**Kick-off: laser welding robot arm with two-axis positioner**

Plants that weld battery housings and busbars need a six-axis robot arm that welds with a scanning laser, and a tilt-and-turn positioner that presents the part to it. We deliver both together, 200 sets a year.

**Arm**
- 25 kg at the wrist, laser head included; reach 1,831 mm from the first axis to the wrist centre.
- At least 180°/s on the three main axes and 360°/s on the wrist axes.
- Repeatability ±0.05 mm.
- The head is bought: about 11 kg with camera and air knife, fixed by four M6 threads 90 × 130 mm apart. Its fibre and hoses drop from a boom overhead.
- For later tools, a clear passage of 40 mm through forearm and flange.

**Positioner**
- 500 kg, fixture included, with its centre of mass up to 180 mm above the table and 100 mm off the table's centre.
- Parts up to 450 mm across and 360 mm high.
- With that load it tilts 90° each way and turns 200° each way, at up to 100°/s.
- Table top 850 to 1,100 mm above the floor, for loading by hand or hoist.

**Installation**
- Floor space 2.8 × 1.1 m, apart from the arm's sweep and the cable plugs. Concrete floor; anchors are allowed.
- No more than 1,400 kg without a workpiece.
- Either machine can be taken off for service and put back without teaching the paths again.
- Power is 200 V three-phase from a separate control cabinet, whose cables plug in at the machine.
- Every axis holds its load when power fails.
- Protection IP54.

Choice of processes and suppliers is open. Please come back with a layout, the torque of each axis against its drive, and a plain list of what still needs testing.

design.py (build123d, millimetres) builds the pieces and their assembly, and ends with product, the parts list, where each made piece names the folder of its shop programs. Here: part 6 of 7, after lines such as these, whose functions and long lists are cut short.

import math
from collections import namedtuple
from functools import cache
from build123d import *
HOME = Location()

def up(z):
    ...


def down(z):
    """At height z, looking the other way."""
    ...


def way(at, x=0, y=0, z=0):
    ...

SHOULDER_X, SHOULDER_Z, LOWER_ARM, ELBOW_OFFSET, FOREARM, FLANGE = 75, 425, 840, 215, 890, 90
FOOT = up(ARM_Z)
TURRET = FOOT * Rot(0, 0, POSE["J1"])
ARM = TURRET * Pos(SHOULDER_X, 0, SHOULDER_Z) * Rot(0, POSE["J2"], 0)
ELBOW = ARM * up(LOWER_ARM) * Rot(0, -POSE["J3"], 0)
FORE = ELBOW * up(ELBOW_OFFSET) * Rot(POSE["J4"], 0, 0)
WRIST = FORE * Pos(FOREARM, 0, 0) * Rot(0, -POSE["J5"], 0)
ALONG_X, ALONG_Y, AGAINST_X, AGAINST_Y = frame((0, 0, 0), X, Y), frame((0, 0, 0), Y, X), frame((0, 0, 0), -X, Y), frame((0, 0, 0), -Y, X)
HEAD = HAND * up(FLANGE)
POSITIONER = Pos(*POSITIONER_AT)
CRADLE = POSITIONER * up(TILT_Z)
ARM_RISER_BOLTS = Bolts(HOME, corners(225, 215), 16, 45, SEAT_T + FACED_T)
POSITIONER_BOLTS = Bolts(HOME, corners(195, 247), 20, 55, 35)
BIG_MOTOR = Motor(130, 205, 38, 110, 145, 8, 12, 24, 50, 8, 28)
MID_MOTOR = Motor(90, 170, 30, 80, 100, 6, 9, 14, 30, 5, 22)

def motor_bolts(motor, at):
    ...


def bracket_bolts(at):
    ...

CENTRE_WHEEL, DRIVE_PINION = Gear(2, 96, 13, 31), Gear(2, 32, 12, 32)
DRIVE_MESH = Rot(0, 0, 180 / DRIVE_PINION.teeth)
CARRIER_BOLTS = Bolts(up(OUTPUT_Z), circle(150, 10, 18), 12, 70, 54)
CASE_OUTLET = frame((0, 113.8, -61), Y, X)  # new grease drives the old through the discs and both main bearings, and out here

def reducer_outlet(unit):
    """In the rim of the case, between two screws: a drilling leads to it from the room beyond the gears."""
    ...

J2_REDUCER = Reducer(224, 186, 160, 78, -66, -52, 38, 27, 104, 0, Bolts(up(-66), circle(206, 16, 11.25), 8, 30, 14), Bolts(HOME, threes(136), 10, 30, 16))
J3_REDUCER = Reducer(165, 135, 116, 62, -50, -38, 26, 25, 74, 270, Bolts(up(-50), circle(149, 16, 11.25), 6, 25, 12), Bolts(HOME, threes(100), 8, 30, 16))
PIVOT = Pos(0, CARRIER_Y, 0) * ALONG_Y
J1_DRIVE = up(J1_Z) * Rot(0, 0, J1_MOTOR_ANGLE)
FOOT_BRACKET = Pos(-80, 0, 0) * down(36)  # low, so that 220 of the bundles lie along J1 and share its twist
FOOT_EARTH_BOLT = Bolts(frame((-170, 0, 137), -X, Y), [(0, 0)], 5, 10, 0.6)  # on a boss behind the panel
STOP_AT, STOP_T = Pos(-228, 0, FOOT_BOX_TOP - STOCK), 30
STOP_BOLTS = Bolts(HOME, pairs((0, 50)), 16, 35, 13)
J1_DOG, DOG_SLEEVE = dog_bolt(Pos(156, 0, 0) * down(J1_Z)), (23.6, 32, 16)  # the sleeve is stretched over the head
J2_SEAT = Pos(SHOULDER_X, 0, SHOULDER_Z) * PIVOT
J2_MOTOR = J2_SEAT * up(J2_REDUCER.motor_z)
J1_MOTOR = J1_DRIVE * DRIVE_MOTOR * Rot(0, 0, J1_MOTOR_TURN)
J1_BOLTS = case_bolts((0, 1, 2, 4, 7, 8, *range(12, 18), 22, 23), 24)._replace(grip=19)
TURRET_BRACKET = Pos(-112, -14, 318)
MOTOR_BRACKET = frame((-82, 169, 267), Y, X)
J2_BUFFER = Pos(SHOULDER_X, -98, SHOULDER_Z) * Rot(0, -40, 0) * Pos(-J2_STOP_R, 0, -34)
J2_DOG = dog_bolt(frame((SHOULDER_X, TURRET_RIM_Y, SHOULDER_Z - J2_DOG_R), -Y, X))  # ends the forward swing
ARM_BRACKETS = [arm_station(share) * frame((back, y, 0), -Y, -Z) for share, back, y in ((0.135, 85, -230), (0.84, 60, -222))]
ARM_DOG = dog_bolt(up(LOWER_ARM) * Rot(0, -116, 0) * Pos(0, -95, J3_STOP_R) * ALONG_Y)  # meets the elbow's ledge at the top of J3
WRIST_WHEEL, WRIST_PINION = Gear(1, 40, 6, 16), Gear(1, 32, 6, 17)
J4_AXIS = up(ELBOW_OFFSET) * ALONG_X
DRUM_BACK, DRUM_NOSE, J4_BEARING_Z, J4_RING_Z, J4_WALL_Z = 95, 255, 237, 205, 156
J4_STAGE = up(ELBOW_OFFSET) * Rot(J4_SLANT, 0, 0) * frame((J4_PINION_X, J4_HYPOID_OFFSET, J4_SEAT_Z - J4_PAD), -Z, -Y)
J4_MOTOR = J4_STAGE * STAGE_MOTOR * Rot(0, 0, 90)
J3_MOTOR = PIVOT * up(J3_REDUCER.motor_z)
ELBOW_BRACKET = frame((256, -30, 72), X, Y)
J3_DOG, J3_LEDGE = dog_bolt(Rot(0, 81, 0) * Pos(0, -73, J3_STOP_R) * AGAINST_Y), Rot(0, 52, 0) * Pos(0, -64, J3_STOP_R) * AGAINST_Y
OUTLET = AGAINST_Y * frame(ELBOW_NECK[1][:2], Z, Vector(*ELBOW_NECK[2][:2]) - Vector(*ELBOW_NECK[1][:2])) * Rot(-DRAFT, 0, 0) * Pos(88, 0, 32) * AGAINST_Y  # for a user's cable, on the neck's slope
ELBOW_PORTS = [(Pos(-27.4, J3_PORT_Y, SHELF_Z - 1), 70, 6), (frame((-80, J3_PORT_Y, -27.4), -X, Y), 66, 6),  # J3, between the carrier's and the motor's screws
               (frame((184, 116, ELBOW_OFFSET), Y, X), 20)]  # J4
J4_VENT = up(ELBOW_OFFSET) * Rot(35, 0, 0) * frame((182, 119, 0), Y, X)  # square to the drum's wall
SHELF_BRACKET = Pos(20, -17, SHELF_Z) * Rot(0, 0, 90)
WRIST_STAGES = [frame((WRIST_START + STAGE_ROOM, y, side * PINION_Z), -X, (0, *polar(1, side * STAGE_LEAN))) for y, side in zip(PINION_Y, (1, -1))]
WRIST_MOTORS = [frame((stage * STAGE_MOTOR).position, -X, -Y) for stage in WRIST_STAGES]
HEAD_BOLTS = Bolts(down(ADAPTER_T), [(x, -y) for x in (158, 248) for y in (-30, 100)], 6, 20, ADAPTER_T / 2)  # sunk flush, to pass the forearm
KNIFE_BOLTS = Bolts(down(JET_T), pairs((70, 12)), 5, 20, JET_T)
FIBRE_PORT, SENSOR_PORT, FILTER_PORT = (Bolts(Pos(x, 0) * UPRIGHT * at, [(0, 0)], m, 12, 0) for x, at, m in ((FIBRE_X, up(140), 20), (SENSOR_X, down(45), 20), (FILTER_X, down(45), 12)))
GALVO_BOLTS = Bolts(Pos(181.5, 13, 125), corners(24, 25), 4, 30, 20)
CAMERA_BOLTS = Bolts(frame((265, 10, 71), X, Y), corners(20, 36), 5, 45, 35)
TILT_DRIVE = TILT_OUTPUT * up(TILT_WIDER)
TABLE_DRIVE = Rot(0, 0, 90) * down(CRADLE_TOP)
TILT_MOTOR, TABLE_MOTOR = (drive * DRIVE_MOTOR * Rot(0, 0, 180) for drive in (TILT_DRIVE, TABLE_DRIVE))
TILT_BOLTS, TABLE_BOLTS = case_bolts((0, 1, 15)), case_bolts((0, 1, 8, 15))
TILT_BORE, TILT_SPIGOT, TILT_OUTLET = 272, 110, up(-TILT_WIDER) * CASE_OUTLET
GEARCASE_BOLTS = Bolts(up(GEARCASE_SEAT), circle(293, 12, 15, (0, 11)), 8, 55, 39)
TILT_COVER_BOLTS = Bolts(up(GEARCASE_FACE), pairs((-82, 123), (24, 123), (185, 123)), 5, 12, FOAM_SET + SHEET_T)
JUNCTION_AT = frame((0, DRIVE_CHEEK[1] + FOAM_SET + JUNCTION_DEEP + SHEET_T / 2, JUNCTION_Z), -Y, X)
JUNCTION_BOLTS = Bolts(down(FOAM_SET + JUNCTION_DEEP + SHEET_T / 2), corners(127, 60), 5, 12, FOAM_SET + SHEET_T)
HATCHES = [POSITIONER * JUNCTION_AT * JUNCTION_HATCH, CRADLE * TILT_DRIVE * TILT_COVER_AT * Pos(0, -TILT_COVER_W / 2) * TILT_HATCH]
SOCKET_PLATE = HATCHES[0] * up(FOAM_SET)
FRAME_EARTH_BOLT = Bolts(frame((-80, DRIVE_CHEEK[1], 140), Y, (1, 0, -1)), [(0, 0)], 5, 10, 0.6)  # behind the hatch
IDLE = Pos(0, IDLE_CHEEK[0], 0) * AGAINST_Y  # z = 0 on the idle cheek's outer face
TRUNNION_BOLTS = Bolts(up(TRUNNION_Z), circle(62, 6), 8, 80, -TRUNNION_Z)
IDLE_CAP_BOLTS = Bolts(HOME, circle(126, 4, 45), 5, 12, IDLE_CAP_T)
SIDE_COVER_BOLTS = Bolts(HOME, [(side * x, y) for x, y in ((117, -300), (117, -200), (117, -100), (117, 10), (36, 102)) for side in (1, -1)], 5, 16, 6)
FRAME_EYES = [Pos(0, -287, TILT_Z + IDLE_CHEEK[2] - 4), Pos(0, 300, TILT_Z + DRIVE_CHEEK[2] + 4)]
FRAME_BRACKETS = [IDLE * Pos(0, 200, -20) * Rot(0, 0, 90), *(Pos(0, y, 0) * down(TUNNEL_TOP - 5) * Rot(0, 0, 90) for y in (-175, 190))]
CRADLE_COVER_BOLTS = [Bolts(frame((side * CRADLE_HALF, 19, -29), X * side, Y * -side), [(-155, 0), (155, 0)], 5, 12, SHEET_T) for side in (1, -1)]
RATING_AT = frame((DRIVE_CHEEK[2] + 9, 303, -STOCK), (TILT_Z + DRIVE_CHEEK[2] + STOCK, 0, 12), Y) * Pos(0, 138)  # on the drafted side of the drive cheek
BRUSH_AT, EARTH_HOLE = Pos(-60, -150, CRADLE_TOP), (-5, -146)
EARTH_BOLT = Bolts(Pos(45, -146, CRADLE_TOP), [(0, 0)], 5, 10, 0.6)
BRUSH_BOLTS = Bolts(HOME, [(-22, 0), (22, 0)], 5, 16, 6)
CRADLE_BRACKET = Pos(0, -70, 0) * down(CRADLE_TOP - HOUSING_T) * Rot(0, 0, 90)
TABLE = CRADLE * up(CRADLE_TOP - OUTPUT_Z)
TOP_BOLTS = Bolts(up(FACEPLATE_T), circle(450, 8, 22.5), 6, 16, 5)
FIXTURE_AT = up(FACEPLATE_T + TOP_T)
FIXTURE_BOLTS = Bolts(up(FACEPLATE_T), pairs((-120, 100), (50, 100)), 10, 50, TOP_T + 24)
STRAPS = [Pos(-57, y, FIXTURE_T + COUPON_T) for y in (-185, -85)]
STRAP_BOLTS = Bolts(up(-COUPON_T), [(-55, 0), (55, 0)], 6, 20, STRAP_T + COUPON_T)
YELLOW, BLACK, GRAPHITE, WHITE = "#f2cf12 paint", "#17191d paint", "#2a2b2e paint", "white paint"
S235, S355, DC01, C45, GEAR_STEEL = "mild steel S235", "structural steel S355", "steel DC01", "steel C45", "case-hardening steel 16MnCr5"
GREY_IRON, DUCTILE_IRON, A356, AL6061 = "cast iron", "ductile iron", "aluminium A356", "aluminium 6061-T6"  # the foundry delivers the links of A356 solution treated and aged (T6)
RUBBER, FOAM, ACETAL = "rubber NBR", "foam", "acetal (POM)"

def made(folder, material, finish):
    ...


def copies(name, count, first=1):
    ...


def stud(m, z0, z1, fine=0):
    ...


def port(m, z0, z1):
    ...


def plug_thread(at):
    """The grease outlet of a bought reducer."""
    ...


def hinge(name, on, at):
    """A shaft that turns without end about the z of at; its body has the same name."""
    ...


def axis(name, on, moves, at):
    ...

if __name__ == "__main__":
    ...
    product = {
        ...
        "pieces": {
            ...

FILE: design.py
            "Socket screw": {"bought": "ISO4762 M4x8", "finish": "blackened steel"},
            "Battery box": {"bought": "battery box with four alkaline D cells, 6 V, for encoder back-up", "material": "ABS", "finish": "black plastic", "grams": 680},
            "Panel earth lock washer": {"bought": "serrated lock washer DIN 6798 A 4.3", "material": "steel", "finish": "zinc steel", "grams": 0.14},
            "Panel earth screw": {"bought": "ISO4762 M4x5", "finish": "blackened steel"},
            "Battery board": made("battery_board", "FR4", "green plastic"),
            "Board screw": {"bought": "ISO4762 M3x6", "finish": "blackened steel"},
            "Panel screw": {"bought": "ISO4762 M5x16", "finish": "blackened steel"},
            "Forearm cover": made("forearm_cover", A356, YELLOW),
            "Forearm cover screw": {"bought": "ISO4762 M5x16", "finish": "blackened steel"},
            "Elbow gasket": made("elbow_gasket", RUBBER, "black rubber"),
            "Elbow cover": made("elbow_cover", S235, BLACK),
            "Guide pipe": made("guide_pipe", S235, BLACK),
            "Elbow cover screw": {"bought": "ISO4762 M4x12", "finish": "blackened steel"},
            "Positioner frame": made("positioner_frame", GREY_IRON, YELLOW),
            "Rating plate": {"bought": "self-adhesive aluminium rating plate 40 x 55", "material": "aluminium 1050-H14", "finish": "aluminium", "grams": 3},
            "Positioner screw": {"bought": "ISO4762 M20x55", "finish": "blackened steel"},
            "Faceplate": made("faceplate", S235, BLACK),
            "Table reducer case": {"bought": "hollow cycloidal reducer size 120C 1:36.75 with angular-contact main bearings and seals (Table)", "material": "steel", "finish": BLACK, "grams": 9500, "threads": TABLE_BOLTS.threads() + plug_thread(CASE_OUTLET)},
            "Table reducer carrier": {"bought": "hollow cycloidal reducer size 120C 1:36.75 with angular-contact main bearings and seals (Table)", "material": "steel", "finish": "blackened steel", "grams": 10500},
            "Table reducer sleeve": {"bought": "hollow cycloidal reducer size 120C 1:36.75 with angular-contact main bearings and seals (Table)", "material": "steel", "finish": "steel", "grams": 900},
            "Cradle": made("cradle", GREY_IRON, YELLOW),
            "Earth brush": {"bought": "sprung copper-graphite earth brush in its holder", "material": "brass", "finish": "copper", "grams": 180},
            "Brush screw": {"bought": "ISO4762 M5x16", "finish": "blackened steel"},
            "Earth lock washer": {"bought": "serrated lock washer DIN 6798 A 5.3", "material": "steel", "finish": "zinc steel", "grams": 0.27},
            "Earth screw": {"bought": "ISO4762 M5x10", "finish": "blackened steel"},
            "Table motor stator": {"bought": "AC servo motor 130 flange 200 V 2.5 kW 10 N m 4500 rpm with 12 N m brake, shaft seal and absolute encoder (Table)", "material": "steel", "finish": GRAPHITE, "grams": 5700},
            "Table motor rotor": {"bought": "AC servo motor 130 flange 200 V 2.5 kW 10 N m 4500 rpm with 12 N m brake, shaft seal and absolute encoder (Table)", "material": "steel", "finish": "steel", "grams": 2280},
            "Table motor brake": {"bought": "AC servo motor 130 flange 200 V 2.5 kW 10 N m 4500 rpm with 12 N m brake, shaft seal and absolute encoder (Table)", "material": "steel", "finish": "steel", "grams": 1140},
            "Table motor encoder": {"bought": "AC servo motor 130 flange 200 V 2.5 kW 10 N m 4500 rpm with 12 N m brake, shaft seal and absolute encoder (Table)", "material": "PBT-GF30", "finish": "#d3222f plastic", "grams": 380},
            "Tilt reducer case": {"bought": "hollow cycloidal reducer of 272 flange, 1764 N m, 1:70 with angular-contact main bearings and seals (Tilt)", "material": "steel", "finish": BLACK, "grams": 14100, "threads": TILT_BOLTS.threads() + plug_thread(TILT_OUTLET)},
            "Tilt reducer carrier": {"bought": "hollow cycloidal reducer of 272 flange, 1764 N m, 1:70 with angular-contact main bearings and seals (Tilt)", "material": "steel", "finish": "blackened steel", "grams": 13600},
            "Tilt reducer sleeve": {"bought": "hollow cycloidal reducer of 272 flange, 1764 N m, 1:70 with angular-contact main bearings and seals (Tilt)", "material": "steel", "finish": "steel", "grams": 900},
            "Tilt cable tube": made("tilt_cable_tube", C45, "steel"),
            "Tilt gearcase": made("tilt_gearcase", GREY_IRON, YELLOW),
            "Gearcase screw": {"bought": "ISO4762 M8x55", "finish": "blackened steel"},
            "Tilt motor stator": {"bought": "AC servo motor 130 flange 200 V 2.5 kW 10 N m 4500 rpm with 12 N m brake, shaft seal and absolute encoder (Tilt)", "material": "steel", "finish": GRAPHITE, "grams": 5700},
            "Tilt motor rotor": {"bought": "AC servo motor 130 flange 200 V 2.5 kW 10 N m 4500 rpm with 12 N m brake, shaft seal and absolute encoder (Tilt)", "material": "steel", "finish": "steel", "grams": 2280},
            "Tilt motor brake": {"bought": "AC servo motor 130 flange 200 V 2.5 kW 10 N m 4500 rpm with 12 N m brake, shaft seal and absolute encoder (Tilt)", "material": "steel", "finish": "steel", "grams": 1140},
            "Tilt motor encoder": {"bought": "AC servo motor 130 flange 200 V 2.5 kW 10 N m 4500 rpm with 12 N m brake, shaft seal and absolute encoder (Tilt)", "material": "PBT-GF30", "finish": "#d3222f plastic", "grams": 380},
            "Trunnion": made("trunnion", C45, "steel"),
            "Trunnion screw": {"bought": "ISO4762 M8x80", "finish": "blackened steel"},
            "Trunnion bearing inner ring": {"bought": "sealed ball bearing 6916 C3 80x110x16", "material": "bearing steel 100Cr6", "finish": "steel", "grams": 152},
            "Trunnion bearing outer ring": {"bought": "sealed ball bearing 6916 C3 80x110x16", "material": "bearing steel 100Cr6", "finish": "steel", "grams": 228},
            "Trunnion keeper": made("trunnion_keeper", S235, "blackened steel"),
            "Trunnion keeper screw": {"bought": "ISO4762 M5x12", "finish": "blackened steel"},
            "Tilt motor cover": made("tilt_motor_cover", DC01, YELLOW),
            "Tilt cover wall": made("tilt_cover_wall", DC01, YELLOW),
            "Tilt cover floor": made("tilt_cover_floor", DC01, YELLOW),
            "Tilt cover gasket": made("tilt_cover_gasket", FOAM, "black rubber"),
            "Cable boot": {"bought": "rubber cable boot, bore 42, with a grommet at each end for a 48 hole in 1.5 sheet", "material": "rubber CR", "finish": "black rubber", "grams": 40},
            "Sheet cover screw": {"bought": "ISO4762 M5x12", "finish": "blackened steel"},
            "Junction box": made("junction_box", DC01, YELLOW),
            "Junction floor": made("junction_floor", DC01, YELLOW),
            "Junction roof": made("junction_roof", DC01, YELLOW),
            "Junction gasket": made("junction_gasket", FOAM, "black rubber"),
            "Clinch nut": {"bought": "CLINCH M4"},
            "Hatch gasket": made("hatch_gasket", FOAM, "black rubber"),
            "Socket plate": made("socket_plate", S235, YELLOW),
            "Positioner socket": {"bought": "heavy-duty bulkhead socket size 16B with two levers, two leading earth terminals and three crimp modules: two of 4 contacts 830 V 40 A, 12 of 250 V 10 A", "material": "aluminium A380", "finish": "grey paint", "grams": 230},
            "Junction socket screw": {"bought": "ISO4762 M4x8", "finish": "blackened steel"},
            "Hatch lid": made("hatch_lid", S235, YELLOW),
            "Hatch screw": {"bought": "ISO4762 M4x12", "finish": "blackened steel"},
            "Side cover": made("side_cover", A356, YELLOW),
            "Side cover screw": {"bought": "ISO4762 M5x16", "finish": "blackened steel"},
            "Table motor cover": made("table_motor_cover", DC01, YELLOW),
            "Table cover front": made("table_cover_front", DC01, YELLOW),
            "Table cover lid": made("table_cover_lid", DC01, YELLOW),
            "Lid screw": {"bought": "ISO7380 M4x8", "finish": "blackened steel"},
            "Table cover wall": made("table_cover_wall", DC01, YELLOW),
            "Table top": made("table_top", AL6061, "aluminium"),
            "Table top screw": {"bought": "ISO4762 M6x16", "finish": "blackened steel"},
            "Fixture plate": made("fixture_plate", AL6061, "aluminium"),
            "Fixture screw": {"bought": "ISO4762 M10x50", "finish": "blackened steel"},
            "Workpiece": {"bought": "aluminium test coupon with its blue film", "material": "aluminium 5052-H32", "finish": "#9fc4ea paint", "grams": 90, "prop": True},
            "Clamp strap": made("clamp_strap", AL6061, "aluminium"),
            "Strap screw": {"bought": "ISO4762 M6x20", "finish": "blackened steel"},
            "Head adapter": made("head_adapter", AL6061, "aluminium"),
            "Scan head": {"bought": "scanning laser welding head 6 kW with galvanometer mirrors and focus lens", "material": "aluminium 6061-T6", "finish": "#8a8c90 paint", "grams": 7300, "threads": HEAD_BOLTS.threads() + FIBRE_PORT.threads() + GALVO_BOLTS.threads() + CAMERA_BOLTS.threads()},
            "Head screw": {"bought": "ISO4762 M6x20", "finish": "blackened steel"},
            "Galvo cap": {"bought": "water-cooled mirror cap of the scanning head", "material": "aluminium 6061-T6", "finish": "#27406b paint", "grams": 300},
            "Galvo cap screw": {"bought": "ISO4762 M4x30", "finish": "blackened steel"},
            "Camera module": {"bought": "camera module of the scanning head, with water and air ports", "material": "aluminium 6061-T6", "finish": BLACK, "grams": 1900, "threads": SENSOR_PORT.threads() + FILTER_PORT.threads()},
            "Camera screw": {"bought": "ISO4762 M5x45", "finish": "blackened steel"},
            "Collimator": {"bought": "collimator, focal length 100", "material": "aluminium 6061-T6", "finish": "#27406b paint", "grams": 300, "threads": stud(20, 140, 128) + port(20, 190, 174)},
            "Fibre socket": {"bought": "QBH fibre receiver", "material": "aluminium 6061-T6", "finish": "chrome", "grams": 120, "threads": stud(20, 190, 178) + port(16, 232, 216)},
            "Fibre plug": {"bought": "water-cooled QBH fibre plug", "material": "aluminium 6061-T6", "finish": "#b3263a paint", "grams": 80, "threads": stud(16, 232, 220)},
            "Sensor tube": {"bought": "lens tube of the seam camera", "material": "aluminium 6061-T6", "finish": "aluminium", "grams": 260, "threads": stud(20, 45, 57) + port(20, -105, -89)},
            "Sensor hood": {"bought": "lens hood with cover glass", "material": "aluminium 6061-T6", "finish": BLACK, "grams": 60, "threads": stud(20, -105, -93)},
            "Air filter": {"bought": "compressed-air filter", "material": "aluminium 6061-T6", "finish": "#27406b paint", "grams": 150, "threads": stud(12, 45, 57)},
            "Jet plate": made("jet_plate", AL6061, "aluminium"),
            "Jet post": made("jet_post", AL6061, BLACK),
            "Jet screw": {"bought": "ISO4762 M5x20", "finish": "blackened steel"},
            "Air knife": {"bought": "cross-jet air knife", "material": "aluminium 6061-T6", "finish": BLACK, "grams": 260, "threads": KNIFE_BOLTS.threads()},
            "Nozzle plate": made("nozzle_plate", AL6061, BLACK),
            "Tool screw": {"bought": "ISO4762 M6x20", "finish": "blackened steel"},
        },
        "bodies": {
            "frame": [],
            "turret": [
                "J1 reducer case-1", "Sleeve bearing outer ring-1", "Turret-1", "J1 stop dog-1", "Case O-ring-1", "J2 carrier O-ring-1", *copies("Case screw", 10),
                "Cable bracket-2", "Bracket screw-3", "Bracket screw-4", "Eye bolt-1", *copies("Grease plug", 4), "Cable bracket-3", "Bracket screw-5", "Bracket screw-6",
                "Buffer-1", "J2 stop dog-1", "Dog sleeve-1", "Dog sleeve-2", "Eye bolt-4", "Small grease plug-1", "J1 collar-1", "J1 grommet-1",
                "J2 reducer carrier-1", *copies("J2 carrier screw", 12), "Large motor O-ring-1", "J2 motor stator-1", "J2 motor brake-1", "J2 motor encoder-1",
                *copies("Large motor screw", 4), "Tube seal-1", "Large motor O-ring-2", "J1 motor stator-1", "J1 motor brake-1", "J1 motor encoder-1",
                *copies("Large motor screw", 4, 5),
            ],
            "lower arm": [
                "Lower arm-1", "J2 reducer case-1", *copies("J2 case screw", 16), "J3 reducer case-1", *copies("J3 case screw", 16), "Cable bracket-4", "Bracket screw-7",
                "Bracket screw-8", "Cable bracket-5", "Bracket screw-9", "Bracket screw-10", "J3 stop dog-1", "Dog sleeve-3", *copies("Small grease plug", 2, 2),
            ],

            "elbow": [
                "J3 reducer carrier-1", "Elbow housing-1", "Cable bracket-6", "Bracket screw-11", "Bracket screw-12", "Grease plug-5", "Grease plug-6", "Grease plug-7",
                "Grease plug-8", "J3 stop dog-2", "Dog sleeve-4", "J3 carrier O-ring-1", "Cable bracket-7", "Bracket screw-13", "Bracket screw-14",
                "Outlet plate-1", *copies("Outlet screw", 2), "Outlet plug-1", "Wrist power socket-1", "Wrist signal socket-1", "Elbow gasket-1", "Guide pipe-1",
                *copies("Pressure plate", 4), *copies("Small grease plug", 2, 4), *copies("Lead bracket", 2), *copies("Lead bracket screw", 4),
                *copies("J3 carrier screw", 12), "J3 motor O-ring-1", "J3 motor stator-1", "J3 motor brake-1", "J3 motor encoder-1",
                *copies("J3 motor screw", 4), "J4 bearing outer ring-1", "J4 bearing cap-1", *copies("J4 cap screw", 10), "J4 front seal-1", "J4 seal wall-1",
                *copies("J4 wall screw", 8), "J4 rear seal-1", "J4 nose O-ring-1", "J4 pinion housing-1", "Needle bearing-1", "Thrust pair outer ring-1", "Shaft keeper-1",
                *copies("Keeper screw", 4), "Dowel-1", "Dowel-2", "J4 motor plate-1", "Small motor O-ring-1", "J4 motor stator-1", "J4 motor brake-1",
                "J4 motor encoder-1", *copies("Small motor screw", 4), *copies("J4 housing screw", 4), "Elbow cover-1", *copies("Elbow cover screw", 6),
            ],
            "forearm": [
                "J4 bearing inner ring-1", "Forearm-1", "Wear sleeve-1", "J4 spindle-1", "J4 ring gear-1", *copies("J4 ring screw", 8), *copies("J4 spindle screw", 16),
                "Power clip-1", "Clip screw-1", "Signal clip-1", "Clip screw-2", "Wrist motor plate-1", "Small motor O-ring-2", "J5 motor stator-1", "J5 motor brake-1",
                "J5 motor encoder-1", *copies("Small motor screw", 4, 5), "Small motor O-ring-3", "J6 motor stator-1", "J6 motor brake-1", "J6 motor encoder-1",
                *copies("Small motor screw", 4, 9), "Tool conduit-1", "Motor plate screw-1", "Motor plate screw-2", "Dowel-3", "Dowel-4", "Wrist frame-1",
                "J5 bearing outer ring-1", "J5 bearing keeper-1", *copies("J5 keeper screw", 8), "J5 seal-1", "Wrist needle bearing-1", "Thrust pair outer ring-2",
                "Shaft keeper-2", *copies("Keeper screw", 4, 5), "Wrist needle bearing-2", "Thrust pair outer ring-3", "Shaft keeper-3", *copies("Keeper screw", 4, 9),
                "Wrist cover-1", *copies("Wrist cover screw", 6), "Grease plug-9", "Grease plug-10", *copies("Wrist screw", 4), "Wrist back screw-1", "Wrist back screw-2",
                "Forearm cover-1", *copies("Forearm cover screw", 8), "J4 ring shim-1", "J4 liner-1",
            ],
            "wrist": [
                "J5 bearing inner ring-1", "J5 hub-1", "Cross bearing outer ring-1", "Cross bearing outer ring-2", "J5 ring gear-1", "Wrist body-1", "J6 rear seal-1",
                "J6 bearing outer ring-1", "J6 bearing cap-1", *copies("J6 cap screw", 12), "J6 front seal-1", *copies("J5 hub screw", 8), *copies("J5 dowel", 2),
                "J5 ring shim-1", *copies("Small grease plug", 2, 6),
            ],
            "hand": [
                "J6 bevel wheel-1", "Bevel wheel shim-1", "J6 bearing inner ring-1", "Tool flange-1", *copies("Flange screw", 8), *copies("J6 dowel", 2), "Dowel-5", "Head adapter-1", "Scan head-1",
                *copies("Head screw", 4), "Galvo cap-1", *copies("Galvo cap screw", 4), "Camera module-1", *copies("Camera screw", 4), "Collimator-1", "Fibre socket-1",
                "Fibre plug-1", "Sensor tube-1", "Sensor hood-1", "Air filter-1", "Jet plate-1", *copies("Jet post", 6), *copies("Jet screw", 6), "Air knife-1",
                "Jet screw-7", "Jet screw-8", "Nozzle plate-1", *copies("Jet screw", 6, 9), *copies("Jet screw", 3, 15), *copies("Tool screw", 8),
            ],
            "cradle": [
                "Table reducer case-1", "Sleeve bearing outer ring-2", "Cradle-1", "Case O-ring-2", "Grease plug-11", "Grease plug-12", "Small grease plug-8", "Earth brush-1", "Brush screw-1",
                "Brush screw-2", "Earth lock washer-1", "Earth screw-1", *copies("Case screw", 12, 11), "Tube seal-2", "Large motor O-ring-3", "Table motor stator-1",
                "Table motor brake-1", "Table motor encoder-1", *copies("Large motor screw", 4, 9), "Cable bracket-11", "Bracket screw-21", "Bracket screw-22",
                "Tilt reducer carrier-1", "Tilt cable tube-1", *copies("Carrier screw", 10, 21), "Trunnion-1", *copies("Trunnion screw", 6), "Trunnion bearing inner ring-1",
                "Table motor cover-1", "Table cover front-1", *copies("Clinch nut", 4, 17), "Table cover lid-1", *copies("Lid screw", 4),
                "Sheet cover screw-11", "Sheet cover screw-12", "Table cover wall-1", "Sheet cover screw-13",
                "Sheet cover screw-14",
            ],
            "table": [
                "Faceplate-1", "Table reducer carrier-1", "Cable tube-2", *copies("Carrier screw", 10, 11), "Table top-1", *copies("Table top screw", 8),
                "Fixture plate-1", *copies("Fixture screw", 4), "Workpiece-1", "Clamp strap-1", "Clamp strap-2", "Strap screw-1", "Strap screw-2", "Strap screw-3",
                "Strap screw-4",
            ],
            "J1 input": ["J1 reducer sleeve-1", "Centre wheel-1", "Sleeve bearing inner ring-1"],
            "J2 rotor": ["J2 motor rotor-1", "J2 input gear-1", "J2 draw bolt-1"],
            "J1 rotor": ["J1 motor rotor-1", "Drive pinion-1", "Drive set screw-1"],
            "J3 rotor": ["J3 motor rotor-1", "J3 input gear-1", "J3 draw bolt-1"],
            "J4 pinion shaft": ["J4 hypoid pinion-1", "Mesh shim-1", "Thrust pair inner ring-1", "Wrist wheel-1", "Shaft nut-1"],
            "J4 rotor": ["J4 motor rotor-1", "Wrist pinion-1", "Wrist set screw-1"],
            "J5 rotor": ["J5 motor rotor-1", "Wrist pinion-2", "Wrist set screw-2"],
            "J6 rotor": ["J6 motor rotor-1", "Wrist pinion-3", "Wrist set screw-3"],
            "J6 cross shaft": ["Cross bearing inner ring-1", "Cross bearing inner ring-2", "J6 bevel pinion-1", *copies("Cross shaft shim", 2), "Cross spacer-1", "J6 ring gear-1", "Cross shaft nut-1"],
            "J5 pinion shaft": ["J5 hypoid pinion-1", "Mesh shim-2", "Thrust pair inner ring-2", "Wrist wheel-2", "Shaft nut-2"],
            "J6 pinion shaft": ["J6 hypoid pinion-1", "Mesh shim-3", "Thrust pair inner ring-3", "Wrist wheel-3", "Shaft nut-3"],
            "Table input": ["Table reducer sleeve-1", "Centre wheel-2", "Sleeve bearing inner ring-2"],
            "Table rotor": ["Table motor rotor-1", "Drive pinion-2", "Drive set screw-2"],
            "Tilt input": ["Tilt reducer sleeve-1", "Centre wheel-3", "Sleeve bearing inner ring-3"],
            "Tilt rotor": ["Tilt motor rotor-1", "Drive pinion-3", "Drive set screw-3"],
        },
        "joins": [
            *([tube, rail, "weld"] for tube in copies("Cross member", 4) + copies("Skid end", 2) + ["Deck-1"] for rail in copies("Skid rail", 2)),
            *([f"{piece}-{k + 1}", f"Skid rail-{k // 3 + 1}", "weld"] for piece in ("Floor lug", "Gusset") for k in range(6)),
            *([f"Gusset-{k}", f"Floor lug-{k}", "weld"] for k in range(1, 7)), ["Column half-1", "Arm riser base-1", "weld"], ["Column half-1", "Arm riser top-1", "weld"],
            ["Column half-2", "Arm riser base-1", "weld"], ["Column half-2", "Arm riser top-1", "weld"], ["Column half-1", "Column half-2", "weld"],
            ["Arm pad-1", "Deck-1", "weld"], ["Stand pad-1", "Deck-1", "weld"],
            ["Sign plate-1", "Stand top-1", "weld"], ["Sign plate-1", "Stand wall-1", "weld"],
            *([f"Stand {piece}-{k}", end, "weld"] for piece in ("web", "wall", "channel") for k in (1, 2) for end in ("Stand base-1", "Stand top-1")),
            ["Centre wheel-1", "J1 reducer sleeve-1", "press"], ["Sleeve bearing inner ring-1", "J1 reducer sleeve-1", "press"],
            ["J2 input gear-1", "J2 motor rotor-1", "press"], ["Tube seal-1", "Turret-1", "press"],
            ["Drive pinion-1", "J1 motor rotor-1", "press"], ["J3 input gear-1", "J3 motor rotor-1", "press"], ["J4 front seal-1", "J4 bearing cap-1", "press"],
            ["Forearm-1", "Wear sleeve-1", "press"], ["J4 rear seal-1", "J4 seal wall-1", "press"], ["Needle bearing-1", "J4 pinion housing-1", "press"],
            ["Dowel-1", "J4 pinion housing-1", "press"], ["Dowel-2", "J4 pinion housing-1", "press"], ["Wrist pinion-1", "J4 motor rotor-1", "press"],
            ["Wrist pinion-2", "J5 motor rotor-1", "press"], ["Wrist pinion-3", "J6 motor rotor-1", "press"], ["Dowel-3", "Wrist motor plate-1", "press"],
            ["Dowel-4", "Wrist motor plate-1", "press"], ["J5 seal-1", "Wrist frame-1", "press"], ["Cross bearing outer ring-1", "J5 hub-1", "press"],
            ["Cross bearing outer ring-2", "J5 hub-1", "press"], ["Cross bearing inner ring-1", "J6 bevel pinion-1", "press"], ["J6 rear seal-1", "Wrist body-1", "press"],
            ["J6 front seal-1", "J6 bearing cap-1", "press"], ["Wrist needle bearing-1", "Wrist frame-1", "press"], ["Wrist needle bearing-2", "Wrist frame-1", "press"],
            *([post, "Connector panel-1", "press"] for post in copies("Standoff", 4)), ["Centre wheel-2", "Table reducer sleeve-1", "press"],
            ["Sleeve bearing inner ring-2", "Table reducer sleeve-1", "press"], ["Tube seal-2", "Cradle-1", "press"],
            ["Drive pinion-2", "Table motor rotor-1", "press"], ["Centre wheel-3", "Tilt reducer sleeve-1", "press"],
            ["Sleeve bearing inner ring-3", "Tilt reducer sleeve-1", "press"],
            ["Tube seal-3", "Tilt gearcase-1", "press"], ["Drive pinion-3", "Tilt motor rotor-1", "press"], ["Trunnion bearing inner ring-1", "Trunnion-1", "press"],
            ["Tilt motor cover-1", "Tilt cover wall-1", "weld"], ["Tilt motor cover-1", "Tilt cover floor-1", "weld"], ["Cable boot-1", "Tilt cover floor-1", "snap"],
            ["Junction box-1", "Junction floor-1", "weld"], ["Junction box-1", "Junction roof-1", "weld"],
            *([nut, sheet, "press"] for sheet, count, first in (("Junction box-1", 8, 1), ("Tilt motor cover-1", 8, 9), ("Table cover front-1", 4, 17)) for nut in copies("Clinch nut", count, first)),
            ["Table motor cover-1", "Table cover front-1", "weld"],
            ["Dowel-5", "Tool flange-1", "press"],
            ["Guide pipe-1", "Elbow cover-1", "weld"], ["Buffer-1", "Turret-1", "glue"],
            ["J1 collar-1", "Turret-1", "glue"], ["J1 grommet-1", "J1 collar-1", "press"], ["J4 liner-1", "Forearm-1", "press"], ["Rating plate-1", "Positioner frame-1", "glue"],
            *([f"Dog sleeve-{k}", dog, "press"] for k, dog in enumerate(("J1 stop dog-1", "J2 stop dog-1", "J3 stop dog-1", "J3 stop dog-2"), 1)),
            *([pin, piece, "press"] for pins, piece in ((copies("Mounting dowel", 2) + copies("Stand dowel", 2), "Deck-1"), (copies("Mounting dowel", 2, 3), "Arm riser top-1"), (copies("Mounting dowel", 2, 5), "Stand top-1"),
                                                        (copies("J5 dowel", 2), "J5 hub-1"), (copies("J6 dowel", 2), "J6 bevel wheel-1")) for pin in pins),
        ],
        "joints": [
            axis("J1", "frame", "turret", TURRET),
            axis("J2", "turret", "lower arm", ARM * ALONG_Y),
            axis("J3", "lower arm", "elbow", ELBOW * AGAINST_Y),
            axis("J4", "elbow", "forearm", ELBOW * J4_AXIS * up(J4_BEARING_Z)),
            axis("J5", "forearm", "wrist", WRIST * AGAINST_Y),
            axis("J6", "wrist", "hand", HEAD),
            axis("tilt", "frame", "cradle", CRADLE * ALONG_Y),
            axis("table", "cradle", "table", TABLE),
            hinge("J1 input", "turret", FOOT * J1_DRIVE),
            hinge("J2 rotor", "turret", TURRET * J2_MOTOR),
            hinge("J1 rotor", "turret", TURRET * J1_MOTOR),
            hinge("J3 rotor", "elbow", ELBOW * J3_MOTOR),
            hinge("J4 rotor", "elbow", ELBOW * J4_MOTOR),
            hinge("J4 pinion shaft", "elbow", ELBOW * J4_STAGE),
            hinge("J5 rotor", "forearm", FORE * WRIST_MOTORS[0]),
            hinge("J6 rotor", "forearm", FORE * WRIST_MOTORS[1]),
            hinge("J6 cross shaft", "wrist", WRIST * AGAINST_Y),
            hinge("J5 pinion shaft", "forearm", FORE * WRIST_STAGES[0]),
            hinge("J6 pinion shaft", "forearm", FORE * WRIST_STAGES[1]),
            hinge("Table input", "cradle", CRADLE * TABLE_DRIVE),
            hinge("Table rotor", "cradle", CRADLE * TABLE_MOTOR),
            hinge("Tilt input", "frame", CRADLE * TILT_DRIVE),
            hinge("Tilt rotor", "frame", CRADLE * TILT_MOTOR),
        ],
        "couples": [  # a "unit" is a bought reducer or a lapped hypoid or bevel pair, drawn without teeth
            {"follows": "J2 rotor", "drive": "J2", "ratio": -144.61, "between": ["J2 input gear-1", "J2 reducer case-1"], "unit": True},
            {"follows": "J1 input", "drive": "J1", "ratio": -36.75, "between": ["J1 reducer sleeve-1", "J1 reducer carrier-1"], "unit": True},
            {"follows": "J1 rotor", "drive": "J1 input", "ratio": -CENTRE_WHEEL.teeth / DRIVE_PINION.teeth, "between": ["Drive pinion-1", "Centre wheel-1"]},
            {"follows": "J3 rotor", "drive": "J3", "ratio": -104, "between": ["J3 input gear-1", "J3 reducer case-1"], "unit": True},
            {"follows": "J4 pinion shaft", "drive": "J4", "ratio": 56, "between": ["J4 hypoid pinion-1", "J4 ring gear-1"], "unit": True},
            {"follows": "J4 rotor", "drive": "J4 pinion shaft", "ratio": -WRIST_WHEEL.teeth / WRIST_PINION.teeth, "between": ["Wrist pinion-1", "Wrist wheel-1"]},
            {"follows": "J6 cross shaft", "drive": "J6", "ratio": -1.5, "between": ["J6 bevel pinion-1", "J6 bevel wheel-1"], "unit": True},
            {"follows": "J5 pinion shaft", "drive": "J5", "ratio": 56, "between": ["J5 hypoid pinion-1", "J5 ring gear-1"], "unit": True},
            {"follows": "J5 rotor", "drive": "J5 pinion shaft", "ratio": -WRIST_WHEEL.teeth / WRIST_PINION.teeth, "between": ["Wrist pinion-2", "Wrist wheel-2"]},
            {"follows": "J6 pinion shaft", "drive": "J6 cross shaft", "ratio": -22, "between": ["J6 hypoid pinion-1", "J6 ring gear-1"], "unit": True},
            {"follows": "J6 rotor", "drive": "J6 pinion shaft", "ratio": -WRIST_WHEEL.teeth / WRIST_PINION.teeth, "between": ["Wrist pinion-3", "Wrist wheel-3"]},
            {"follows": "Table input", "drive": "table", "ratio": -36.75, "between": ["Table reducer sleeve-1", "Table reducer carrier-1"], "unit": True},
            {"follows": "Table rotor", "drive": "Table input", "ratio": -CENTRE_WHEEL.teeth / DRIVE_PINION.teeth, "between": ["Drive pinion-2", "Centre wheel-2"]},
            {"follows": "Tilt input", "drive": "tilt", "ratio": 70, "between": ["Tilt reducer sleeve-1", "Tilt reducer carrier-1"], "unit": True},
            {"follows": "Tilt rotor", "drive": "Tilt input", "ratio": -CENTRE_WHEEL.teeth / DRIVE_PINION.teeth, "between": ["Drive pinion-3", "Centre wheel-3"]},
        ],
        "order": [
            {"put": copies("Levelling pad", 6), "from": [0, 0, 1], "travel": 50},
            {"group": "skid", "steps": [
                {"put": copies("Cross member", 4), "from": [0, 0, 1], "travel": 150},
                {"put": ["Skid rail-1", "Skid rail-2"], "from": [0, 0, 1], "travel": 150},
                {"put": ["Skid end-1", "Skid end-2"], "from": [0, 0, 1], "travel": 150},
                {"put": ["Deck-1"], "from": [0, 0, 1], "travel": 150},
                {"put": ["Arm pad-1", "Stand pad-1"], "from": [0, 0, 1], "travel": 50},
                {"put": copies("Floor lug", 6), "from": [0, 0, -1], "travel": 60},
                {"put": copies("Gusset", 6), "from": [0, 0, 1], "travel": 150},
                {"put": copies("Jack screw", 6), "from": [0, 0, 1], "travel": 80},
                {"put": copies("Jack nut", 6), "from": [0, 0, -1], "travel": 40},
            ]},
            {"put": ["@skid"], "from": [0, 0, 1], "travel": 200},
            {"put": copies("Floor anchor", 6), "from": [0, 0, 1], "travel": 80},
            {"put": copies("Mounting dowel", 2) + copies("Stand dowel", 2), "from": [0, 0, 1], "travel": 40},
            {"group": "arm riser", "steps": [
                {"put": ["Arm riser base-1"], "from": [0, 0, 1], "travel": 150},
                {"put": ["Column half-1"], "from": [0, 0, 1], "travel": 350},
                {"put": ["Column half-2"], "from": [0, 0, 1], "travel": 350},
                {"put": ["Arm riser top-1"], "from": [0, 0, 1], "travel": 150},
            ]},
            {"put": ["@arm riser"], "from": [0, 0, 1], "travel": 200},
            {"put": copies("Riser screw", 4), "from": way(ARM_RISER_BOLTS.at, z=1), "travel": 70},
            {"put": copies("Mounting dowel", 2, 3), "from": [0, 0, 1], "travel": 40},
            {"put": ["Shim plate-1"], "from": [0, 0, 1], "travel": 150},
            {"group": "stand", "steps": [
                {"put": ["Stand base-1"], "from": [0, 0, 1], "travel": 150},
                {"put": ["Stand web-1", "Stand web-2"], "from": [0, 0, 1], "travel": 150},
                {"put": ["Stand wall-1", "Stand wall-2"], "from": [0, 0, 1], "travel": 280},
                {"put": ["Stand channel-1", "Stand channel-2"], "from": [0, 0, 1], "travel": 280},
                {"put": ["Stand top-1"], "from": [0, 0, 1], "travel": 150},
                {"put": ["Sign plate-1"], "from": [1, 0, 0], "travel": 60},
            ]},
            {"put": ["@stand"], "from": [0, 0, 1], "travel": 200},
            {"put": ["Stand screw-1", "Stand screw-2"], "path": [[0, 0, 70], [0, 250, 0]]},
            {"put": ["Stand screw-3", "Stand screw-4"], "path": [[0, 0, 70], [0, -250, 0]]},
            {"put": copies("Mounting dowel", 2, 5), "from": [0, 0, 1], "travel": 40},
            {"group": "positioner", "steps": [  # built and wired on a trestle, which leaves its underside open
                {"put": ["Positioner frame-1"], "from": [0, 0, 1], "travel": 150},
                {"put": ["Cable bracket-8"], "from": way(POSITIONER * FRAME_BRACKETS[0], z=1), "travel": 40},
                {"put": ["Bracket screw-15", "Bracket screw-16"], "from": way(POSITIONER * bracket_bolts(FRAME_BRACKETS[0]).at, z=1), "travel": 42},
                {"put": ["Cable bracket-9"], "from": way(POSITIONER * FRAME_BRACKETS[1], z=1), "travel": 40},
                {"put": ["Bracket screw-17", "Bracket screw-18"], "from": way(POSITIONER * bracket_bolts(FRAME_BRACKETS[1]).at, z=1), "travel": 42},
                {"put": ["Cable bracket-10"], "from": way(POSITIONER * FRAME_BRACKETS[2], z=1), "travel": 40},
                {"put": ["Bracket screw-19", "Bracket screw-20"], "from": way(POSITIONER * bracket_bolts(FRAME_BRACKETS[2]).at, z=1), "travel": 42},
                {"put": ["Eye bolt-2"], "from": way(POSITIONER * FRAME_EYES[0], z=1), "travel": 60},
                {"put": ["Eye bolt-3"], "from": way(POSITIONER * FRAME_EYES[1], z=1), "travel": 60},
                {"group": "cradle", "steps": [
                    {"put": ["Faceplate-1"], "from": [0, 0, 1], "travel": 150},
                    {"group": "Table reducer", "steps": [
                        {"put": ["Table reducer case-1", "Table reducer carrier-1", "Table reducer sleeve-1"], "from": way(CRADLE * TABLE_DRIVE, z=1), "travel": 150},
                        {"put": ["Cable tube-2"], "from": way(CRADLE * TABLE_DRIVE, z=-1), "travel": 160},
                        {"put": ["Small grease plug-8"], "from": way(CRADLE * TABLE_DRIVE * CASE_OUTLET, z=1), "travel": 30},
                    ]},
                    {"put": ["@Table reducer"], "from": way(CRADLE * TABLE_DRIVE, z=1), "travel": 100},
                    {"put": copies("Carrier screw", 10, 11), "from": way(CRADLE * TABLE_DRIVE * CARRIER_BOLTS.at, z=1), "travel": 150},
                    {"put": ["Centre wheel-2"], "from": way(CRADLE * TABLE_DRIVE, z=1), "travel": 80},
                    {"put": ["Sleeve bearing inner ring-2", "Sleeve bearing outer ring-2"], "from": way(CRADLE * TABLE_DRIVE, z=1), "travel": 60},
                    {"group": "cradle casting", "steps": [
                        {"put": ["Cradle-1"], "from": [0, 0, 1], "travel": 150},
                        {"put": ["Case O-ring-2"], "from": way(CRADLE * TABLE_DRIVE * down(0), z=1), "travel": 20},
                        {"put": ["Grease plug-11", "Grease plug-12"], "from": way(CRADLE * TABLE_DRIVE, z=1), "travel": 30},
                        {"put": ["Earth brush-1"], "from": [0, 0, 1], "travel": 150},
                        {"put": ["Brush screw-1", "Brush screw-2"], "from": way(CRADLE * BRUSH_AT * BRUSH_BOLTS.at, z=1), "travel": 100},
                        {"put": ["Earth lock washer-1"], "from": way(CRADLE * EARTH_BOLT.at, z=1), "travel": 20},
                        {"put": ["Earth screw-1"], "from": way(CRADLE * EARTH_BOLT.at, z=1), "travel": 40},
                    ]},
                    {"put": ["@cradle casting"], "from": way(CRADLE * TABLE_DRIVE, z=1), "travel": 200},
                    {"put": copies("Case screw", 12, 11), "from": way(CRADLE * TABLE_DRIVE * TABLE_BOLTS.at, z=1), "travel": 120},
                    {"put": ["Tube seal-2"], "from": way(CRADLE * TABLE_DRIVE, z=1), "travel": 80},
                    {"put": ["Large motor O-ring-3"], "from": way(CRADLE * TABLE_MOTOR, z=1), "travel": 20},
                    {"group": "Table motor", "steps": [
                        {"put": ["Table motor stator-1", "Table motor rotor-1", "Table motor brake-1", "Table motor encoder-1"], "from": way(CRADLE * TABLE_MOTOR, z=1), "travel": 150},
                        {"put": ["Drive pinion-2"], "from": way(CRADLE * TABLE_DRIVE, z=-1), "travel": 60},
                        {"put": ["Drive set screw-2"], "from": way(CRADLE * TABLE_DRIVE * DRIVE_MESH, y=1), "travel": 30},
                    ]},
                    {"put": ["@Table motor"], "from": way(CRADLE * TABLE_DRIVE, z=1), "travel": 300},
                    {"put": copies("Large motor screw", 4, 9), "from": way(CRADLE * TABLE_MOTOR * motor_bolts(BIG_MOTOR, HOME).at, z=1), "travel": 55},
                    {"put": ["Cable bracket-11"], "from": way(CRADLE * CRADLE_BRACKET, z=1), "travel": 40},
                    {"put": ["Bracket screw-21", "Bracket screw-22"], "from": way(CRADLE * bracket_bolts(CRADLE_BRACKET).at, z=1), "travel": 42},
                ]},
                {"put": ["@cradle"], "from": [0, 0, 1], "travel": 450},
                {"put": ["Trunnion-1"], "from": way(CRADLE * IDLE, z=1), "travel": 100},
                {"put": copies("Trunnion screw", 6), "from": way(CRADLE * IDLE * TRUNNION_BOLTS.at, z=1), "travel": 110},
                {"put": ["Trunnion bearing inner ring-1", "Trunnion bearing outer ring-1"], "from": way(CRADLE * IDLE, z=1), "travel": 60},
                {"put": ["Trunnion keeper-1"], "from": way(CRADLE * IDLE, z=1), "travel": 40},
                {"put": copies("Trunnion keeper screw", 4), "from": way(CRADLE * IDLE * IDLE_CAP_BOLTS.at, z=1), "travel": 42},
                {"group": "Tilt reducer", "steps": [
                    {"put": ["Tilt reducer case-1", "Tilt reducer carrier-1", "Tilt reducer sleeve-1"], "from": way(CRADLE * TILT_DRIVE, z=1), "travel": 150},
                    {"put": ["Tilt cable tube-1"], "from": way(CRADLE * TILT_DRIVE, z=-1), "travel": 180},
                    {"put": ["Small grease plug-9"], "from": way(CRADLE * TILT_DRIVE * TILT_OUTLET, z=1), "travel": 30},
                ]},
                {"put": ["@Tilt reducer"], "from": way(CRADLE * TILT_DRIVE, z=1), "travel": 200},
                {"put": copies("Carrier screw", 10, 21), "from": way(CRADLE * TILT_DRIVE * CARRIER_BOLTS.at, z=1), "travel": 150},
                {"put": ["Centre wheel-3"], "from": way(CRADLE * TILT_DRIVE, z=1), "travel": 80},
                {"put": ["Sleeve bearing inner ring-3", "Sleeve bearing outer ring-3"], "from": way(CRADLE * TILT_DRIVE, z=1), "travel": 60},
                {"group": "tilt gearcase", "steps": [
                    {"put": ["Tilt gearcase-1"], "from": [0, 0, 1], "travel": 150},
                    {"put": ["Case O-ring-3"], "from": way(CRADLE * TILT_DRIVE * down(0), z=1), "travel": 20},
                    {"put": ["Grease plug-13", "Grease plug-14"], "from": way(CRADLE * TILT_DRIVE, z=1), "travel": 30},
                ]},
                {"put": ["@tilt gearcase"], "from": way(CRADLE * TILT_DRIVE, z=1), "travel": 150},
                {"put": copies("Case screw", 13, 23), "from": way(CRADLE * TILT_DRIVE * TILT_BOLTS.at, z=1), "travel": 100},
                {"put": copies("Gearcase screw", 10), "from": way(CRADLE * TILT_DRIVE * GEARCASE_BOLTS.at, z=1), "travel": 85},
                {"put": ["Tube seal-3"], "from": way(CRADLE * TILT_DRIVE, z=1), "travel": 80},
                {"put": ["Large motor O-ring-4"], "from": way(CRADLE * TILT_MOTOR, z=1), "travel": 20},
                {"group": "Tilt motor", "steps": [
                    {"put": ["Tilt motor stator-1", "Tilt motor rotor-1", "Tilt motor brake-1", "Tilt motor encoder-1"], "from": way(CRADLE * TILT_MOTOR, z=1), "travel": 150},
                    {"put": ["Drive pinion-3"], "from": way(CRADLE * TILT_DRIVE, z=-1), "travel": 60},
                    {"put": ["Drive set screw-3"], "from": way(CRADLE * TILT_DRIVE * DRIVE_MESH, y=1), "travel": 30},
                ]},
                {"put": ["@Tilt motor"], "from": way(CRADLE * TILT_DRIVE, z=1), "travel": 300},
                {"put": copies("Large motor screw", 4, 13), "from": way(CRADLE * TILT_MOTOR * motor_bolts(BIG_MOTOR, HOME).at, z=1), "travel": 55},
                {"put": ["Earth lock washer-2"], "from": way(POSITIONER * FRAME_EARTH_BOLT.at, z=1), "travel": 20},
                {"put": ["Earth screw-2"], "from": way(POSITIONER * FRAME_EARTH_BOLT.at, z=1), "travel": 40},
                {"put": ["Tilt cover gasket-1"], "from": way(CRADLE * TILT_DRIVE, z=1), "travel": 250},
                {"group": "tilt cover", "steps": [
                    {"put": ["Tilt motor cover-1"], "from": [0, 0, 1], "travel": 150},
                    {"put": ["Tilt cover wall-1"], "from": [0, 0, 1], "travel": 30},
                    {"put": ["Tilt cover floor-1"], "from": [0, 0, -1], "travel": 30},
                    {"put": copies("Clinch nut", 8, 9), "from": way(HATCHES[1], z=-1), "travel": 30},
                    {"put": ["Cable boot-1"], "from": [0, 0, -1], "travel": 20},
                ]},
                {"put": ["@tilt cover"], "from": way(CRADLE * TILT_DRIVE, z=1), "travel": 250},
                {"put": copies("Sheet cover screw", 6), "from": way(CRADLE * TILT_DRIVE * TILT_COVER_BOLTS.at, z=1), "travel": 40},
                {"put": ["Junction gasket-1"], "from": way(POSITIONER * JUNCTION_AT, z=-1), "travel": 100},
                {"group": "junction box", "steps": [
                    {"put": ["Junction box-1"], "from": [0, 0, 1], "travel": 150},
                    {"put": ["Junction floor-1"], "from": [0, 0, -1], "travel": 30},
                    {"put": ["Junction roof-1"], "from": [0, 0, 1], "travel": 30},
                    {"put": copies("Clinch nut", 8), "from": way(POSITIONER * JUNCTION_AT, z=1), "travel": 30},
                ]},
                {"put": ["@junction box"], "path": [[0, 0, -4], [0, 250, 0]]},
                {"put": copies("Sheet cover screw", 4, 7), "from": way(POSITIONER * JUNCTION_AT * JUNCTION_BOLTS.at, z=1), "travel": 40},
                {"put": copies("Hatch gasket", 2), "from": way(SOCKET_PLATE, z=1), "travel": 40},
                {"group": "socket plate", "steps": [
                    {"put": ["Socket plate-1"], "from": [0, 0, 1], "travel": 150},
                    {"put": ["Positioner socket-1", "Signal socket-2"], "from": way(SOCKET_PLATE, z=1), "travel": 50},
                    {"put": copies("Junction socket screw", 8), "from": way(SOCKET_PLATE, z=1), "travel": 40},
                ]},
                {"put": ["@socket plate"], "from": way(SOCKET_PLATE, z=1), "travel": 60},
                {"put": ["Hatch lid-1"], "from": way(HATCHES[1], z=1), "travel": 40},
                {"put": copies("Hatch screw", 16), "from": way(SOCKET_PLATE, z=1), "travel": 40},
                {"put": ["Rating plate-1"], "from": way(POSITIONER * RATING_AT, z=1), "travel": 30},
                {"put": ["Side cover-1"], "from": way(CRADLE * IDLE, z=1), "travel": 60},
                {"put": copies("Side cover screw", 10), "from": way(CRADLE * IDLE * SIDE_COVER_BOLTS.at, z=1), "travel": 46},
                {"group": "table cover", "steps": [
                    {"put": ["Table motor cover-1"], "from": [0, 0, 1], "travel": 150},
                    {"put": ["Table cover front-1"], "from": [1, 0, 0], "travel": 60},
                    {"put": copies("Clinch nut", 4, 17), "from": [-1, 0, 0], "travel": 30},
                    {"put": ["Table cover lid-1"], "from": [1, 0, 0], "travel": 30},
                    {"put": copies("Lid screw", 4), "from": [1, 0, 0], "travel": 30},
                ]},
                {"put": ["@table cover"], "from": [1, 0, 0], "travel": 380},
                {"put": ["Sheet cover screw-11", "Sheet cover screw-12"], "from": way(CRADLE * CRADLE_COVER_BOLTS[0].at, z=1), "travel": 40},
                {"put": ["Table cover wall-1"], "from": [-1, 0, 0], "travel": 60},
                {"put": ["Sheet cover screw-13", "Sheet cover screw-14"], "from": way(CRADLE * CRADLE_COVER_BOLTS[1].at, z=1), "travel": 40},
            ]},
            {"put": ["@positioner"], "from": [0, 0, 1], "travel": 200},
            {"put": copies("Positioner screw", 4), "from": way(POSITIONER * POSITIONER_BOLTS.at, z=1), "travel": 85},
            {"put": ["Table top-1"], "from": [0, 0, 1], "travel": 60},
            {"put": copies("Table top screw", 8), "from": way(TABLE * TOP_BOLTS.at, z=1), "travel": 46},
            {"put": ["Fixture plate-1"], "from": [0, 0, 1], "travel": 60},
            {"put": copies("Fixture screw", 4), "from": way(TABLE * FIXTURE_BOLTS.at, z=1), "travel": 80},
            {"put": ["Workpiece-1"], "from": [0, 0, 1], "travel": 30},
            {"put": ["Clamp strap-1", "Clamp strap-2"], "from": [0, 0, 1], "travel": 30},
            {"put": ["Strap screw-1", "Strap screw-2"], "from": way(TABLE * FIXTURE_AT * STRAPS[0] * STRAP_BOLTS.at, z=1), "travel": 50},
            {"put": ["Strap screw-3", "Strap screw-4"], "from": way(TABLE * FIXTURE_AT * STRAPS[1] * STRAP_BOLTS.at, z=1), "travel": 50},
            {"group": "arm", "steps": [  # built and wired on a trestle, which leaves its underside open
                {"put": ["Foot-1"], "from": [0, 0, 1], "travel": 150},
                {"put": ["Cable bracket-1"], "from": way(FOOT * FOOT_BRACKET, z=1), "travel": 40},
                {"put": ["Bracket screw-1", "Bracket screw-2"], "from": way(FOOT * bracket_bolts(FOOT_BRACKET).at, z=1), "travel": 42},
                {"put": ["Earth lock washer-3"], "from": way(FOOT * FOOT_EARTH_BOLT.at, z=1), "travel": 100},
                {"put": ["Earth screw-3"], "from": way(FOOT * FOOT_EARTH_BOLT.at, z=1), "travel": 100},
                {"put": ["J1 stop block-1"], "from": [0, 0, 1], "travel": 150},
                {"put": ["Stop screw-1", "Stop screw-2"], "from": way(FOOT * STOP_AT * STOP_BOLTS.at, z=1), "travel": 65},
                {"group": "J1 reducer", "steps": [
                    {"put": ["J1 reducer case-1", "J1 reducer carrier-1", "J1 reducer sleeve-1"], "from": way(FOOT * J1_DRIVE, z=1), "travel": 150},
                    {"put": ["Cable tube-1"], "from": way(FOOT * J1_DRIVE, z=-1), "travel": 160},
                    {"put": ["Small grease plug-1"], "from": way(FOOT * J1_DRIVE * CASE_OUTLET, z=1), "travel": 30},
                ]},
                {"put": ["@J1 reducer"], "from": [0, 0, 1], "travel": 200},
                {"put": copies("Carrier screw", 10), "from": way(FOOT * J1_DRIVE * CARRIER_BOLTS.at, z=1), "travel": 150},
                {"put": ["Centre wheel-1"], "from": way(FOOT * J1_DRIVE, z=1), "travel": 80},
                {"put": ["Sleeve bearing inner ring-1", "Sleeve bearing outer ring-1"], "from": way(FOOT * J1_DRIVE, z=1), "travel": 60},
                {"group": "turret", "steps": [
                    {"put": ["Turret-1"], "from": [0, 0, 1], "travel": 150},
                    {"put": ["J1 stop dog-1"], "from": way(TURRET * J1_DOG.at, z=1), "travel": 46},
                    {"put": ["Dog sleeve-1"], "from": way(TURRET * J1_DOG.at, z=1), "travel": 30},
                    {"put": ["J2 stop dog-1"], "from": way(TURRET * J2_DOG.at, z=1), "travel": 46},
                    {"put": ["Dog sleeve-2"], "from": way(TURRET * J2_DOG.at, z=1), "travel": 30},
                    {"put": ["Case O-ring-1"], "from": way(FOOT * J1_DRIVE * down(0), z=1), "travel": 20},
                    {"put": ["J2 carrier O-ring-1"], "from": way(TURRET * J2_SEAT * down(0), z=1), "travel": 20},
                ]},
                {"put": ["@turret"], "from": [0, 0, 1], "travel": 200},
                {"put": copies("Case screw", 10), "from": way(FOOT * J1_DRIVE * J1_BOLTS.at, z=1), "travel": 350},
                {"put": ["Tube seal-1"], "from": way(FOOT * J1_DRIVE, z=1), "travel": 80},
                {"put": ["J1 collar-1"], "path": [[0, 0, 11], [0, 30, 0], [0, 0, 300]]},
                {"put": ["Cable bracket-2"], "from": way(TURRET * TURRET_BRACKET, z=1), "travel": 40},
                {"put": ["Bracket screw-3", "Bracket screw-4"], "from": way(TURRET * bracket_bolts(TURRET_BRACKET).at, z=1), "travel": 42},
                {"put": ["Eye bolt-1", "Eye bolt-4"], "from": way(TURRET, z=1), "travel": 60},
                {"put": copies("Grease plug", 4), "from": way(TURRET, z=1), "travel": 30},
                {"put": ["Cable bracket-3"], "from": way(TURRET * MOTOR_BRACKET, z=1), "travel": 40},
                {"put": ["Bracket screw-5", "Bracket screw-6"], "from": way(TURRET * bracket_bolts(MOTOR_BRACKET).at, z=1), "travel": 42},
                {"put": ["Buffer-1"], "from": way(TURRET * J2_BUFFER, z=1), "travel": 30},
                {"group": "lower arm", "steps": [
                    {"put": ["Lower arm-1"], "from": [0, 0, 1], "travel": 150},
                    {"put": ["J3 stop dog-1"], "from": way(ARM * ARM_DOG.at, z=1), "travel": 46},
                    {"put": ["Dog sleeve-3"], "from": way(ARM * ARM_DOG.at, z=1), "travel": 30},
                    {"put": ["J2 reducer case-1", "J2 reducer carrier-1"], "from": way(ARM * ALONG_Y, z=1), "travel": 150},
                    {"put": copies("J2 case screw", 16), "from": way(ARM * PIVOT * J2_REDUCER.case_bolts.at, z=1), "travel": 90},
                    {"put": ["J3 reducer case-1", "J3 reducer carrier-1"], "from": way(ARM * ALONG_Y, z=1), "travel": 150},
                    {"put": copies("J3 case screw", 16), "from": way(ARM * up(LOWER_ARM) * PIVOT * J3_REDUCER.case_bolts.at, z=1), "travel": 90},
                    {"put": ["Small grease plug-2"], "from": way(ARM * PIVOT * reducer_outlet(J2_REDUCER), z=1), "travel": 30},
                    {"put": ["Small grease plug-3"], "from": way(ARM * PIVOT * reducer_outlet(J3_REDUCER), z=1), "travel": 30},
                    {"put": ["Cable bracket-4"], "from": way(ARM * ARM_BRACKETS[0], z=1), "travel": 40},
                    {"put": ["Bracket screw-7", "Bracket screw-8"], "from": way(ARM * bracket_bolts(ARM_BRACKETS[0]).at, z=1), "travel": 42},
                    {"put": ["Cable bracket-5"], "from": way(ARM * ARM_BRACKETS[1], z=1), "travel": 40},
                    {"put": ["Bracket screw-9", "Bracket screw-10"], "from": way(ARM * bracket_bolts(ARM_BRACKETS[1]).at, z=1), "travel": 42},
                ]},
                {"put": ["@lower arm"], "from": way(ARM * AGAINST_Y, z=1), "travel": 200},
                {"put": copies("J2 carrier screw", 12), "from": way(TURRET * J2_SEAT * J2_REDUCER.carrier_bolts.at, z=1), "travel": 60},
                {"put": ["Large motor O-ring-1"], "from": way(TURRET * J2_MOTOR, z=1), "travel": 20},
                {"group": "J2 motor", "steps": [
                    {"put": ["J2 motor stator-1", "J2 motor rotor-1", "J2 motor brake-1", "J2 motor encoder-1"], "from": way(TURRET * J2_MOTOR, z=1), "travel": 150},
                    {"put": ["J2 input gear-1"], "from": way(TURRET * J2_SEAT, z=-1), "travel": 60},
                    {"put": ["J2 draw bolt-1"], "from": way(TURRET * J2_SEAT, z=-1), "travel": 80},
                ]},
                {"put": ["@J2 motor"], "from": way(TURRET * J2_SEAT, z=1), "travel": 300},
                {"put": copies("Large motor screw", 4), "from": way(TURRET * J2_MOTOR * motor_bolts(BIG_MOTOR, HOME).at, z=1), "travel": 55},
                {"put": ["Large motor O-ring-2"], "from": way(TURRET * J1_MOTOR, z=1), "travel": 20},
                {"group": "J1 motor", "steps": [
                    {"put": ["J1 motor stator-1", "J1 motor rotor-1", "J1 motor brake-1", "J1 motor encoder-1"], "from": way(TURRET * J1_MOTOR, z=1), "travel": 150},
                    {"put": ["Drive pinion-1"], "from": way(FOOT * J1_DRIVE, z=-1), "travel": 60},
                    {"put": ["Drive set screw-1"], "from": way(FOOT * J1_DRIVE * DRIVE_MESH, y=1), "travel": 30},
                ]},
                {"put": ["@J1 motor"], "from": way(FOOT * J1_DRIVE, z=1), "travel": 300},
                {"put": copies("Large motor screw", 4, 5), "from": way(TURRET * J1_MOTOR * motor_bolts(BIG_MOTOR, HOME).at, z=1), "travel": 55},

                {"group": "elbow", "steps": [
                    {"put": ["Elbow housing-1"], "from": [0, 0, 1], "travel": 150},
                    {"put": ["Cable bracket-6"], "from": way(ELBOW * ELBOW_BRACKET, z=1), "travel": 40},
                    {"put": ["Bracket screw-11", "Bracket screw-12"], "from": way(ELBOW * bracket_bolts(ELBOW_BRACKET).at, z=1), "travel": 42},
                    {"put": ["Grease plug-5"], "from": way(ELBOW * ELBOW_PORTS[0][0], z=1), "travel": 30},
                    {"put": ["Grease plug-6"], "from": way(ELBOW * ELBOW_PORTS[1][0], z=1), "travel": 30},
                    {"put": ["Grease plug-7"], "from": way(ELBOW * ELBOW_PORTS[2][0], z=1), "travel": 30},
                    {"put": ["Grease plug-8"], "from": way(ELBOW * J4_VENT, z=1), "travel": 30},
                    {"put": ["J3 stop dog-2"], "from": way(ELBOW * J3_DOG.at, z=1), "travel": 46},
                    {"put": ["Dog sleeve-4"], "from": way(ELBOW * J3_DOG.at, z=1), "travel": 30},
                    {"put": ["J3 carrier O-ring-1"], "from": way(ELBOW * PIVOT * down(0), z=1), "travel": 20},
                    {"put": ["Outlet plate-1"], "from": way(ELBOW * OUTLET, z=1), "travel": 30},
                    {"put": copies("Outlet screw", 2), "from": way(ELBOW * OUTLET, z=1), "travel": 40},
                    {"put": ["Outlet plug-1"], "from": way(ELBOW * OUTLET, z=1), "travel": 30},
                    {"put": ["Cable bracket-7"], "from": way(ELBOW * SHELF_BRACKET, z=1), "travel": 40},
                    {"put": ["Bracket screw-13", "Bracket screw-14"], "from": way(ELBOW * bracket_bolts(SHELF_BRACKET).at, z=1), "travel": 42},
                ]},
                {"put": ["@elbow"], "from": way(ELBOW * ALONG_Y, z=1), "travel": 200},
                {"put": copies("Pressure plate", 4), "from": way(ELBOW * PIVOT, z=1), "travel": 90},
                {"put": copies("J3 carrier screw", 12), "from": way(ELBOW * PIVOT * J3_REDUCER.carrier_bolts.at, z=1), "travel": 60},
                {"put": ["J3 motor O-ring-1"], "from": way(ELBOW * J3_MOTOR, z=1), "travel": 20},
                {"group": "J3 motor", "steps": [
                    {"put": ["J3 motor stator-1", "J3 motor rotor-1", "J3 motor brake-1", "J3 motor encoder-1"], "from": way(ELBOW * J3_MOTOR, z=1), "travel": 150},
                    {"put": ["J3 input gear-1"], "from": way(ELBOW * PIVOT, z=-1), "travel": 60},
                    {"put": ["J3 draw bolt-1"], "from": way(ELBOW * PIVOT, z=-1), "travel": 80},
                ]},
                {"put": ["@J3 motor"], "from": way(ELBOW * PIVOT, z=1), "travel": 300},
                {"put": copies("J3 motor screw", 4), "from": way(ELBOW * J3_MOTOR * motor_bolts(MID_MOTOR, HOME).at, z=1), "travel": 50},
                {"put": ["J4 bearing inner ring-1", "J4 bearing outer ring-1"], "from": way(ELBOW * J4_AXIS, z=1), "travel": 60},
                {"put": ["J4 bearing cap-1"], "from": way(ELBOW * J4_AXIS, z=1), "travel": 60},
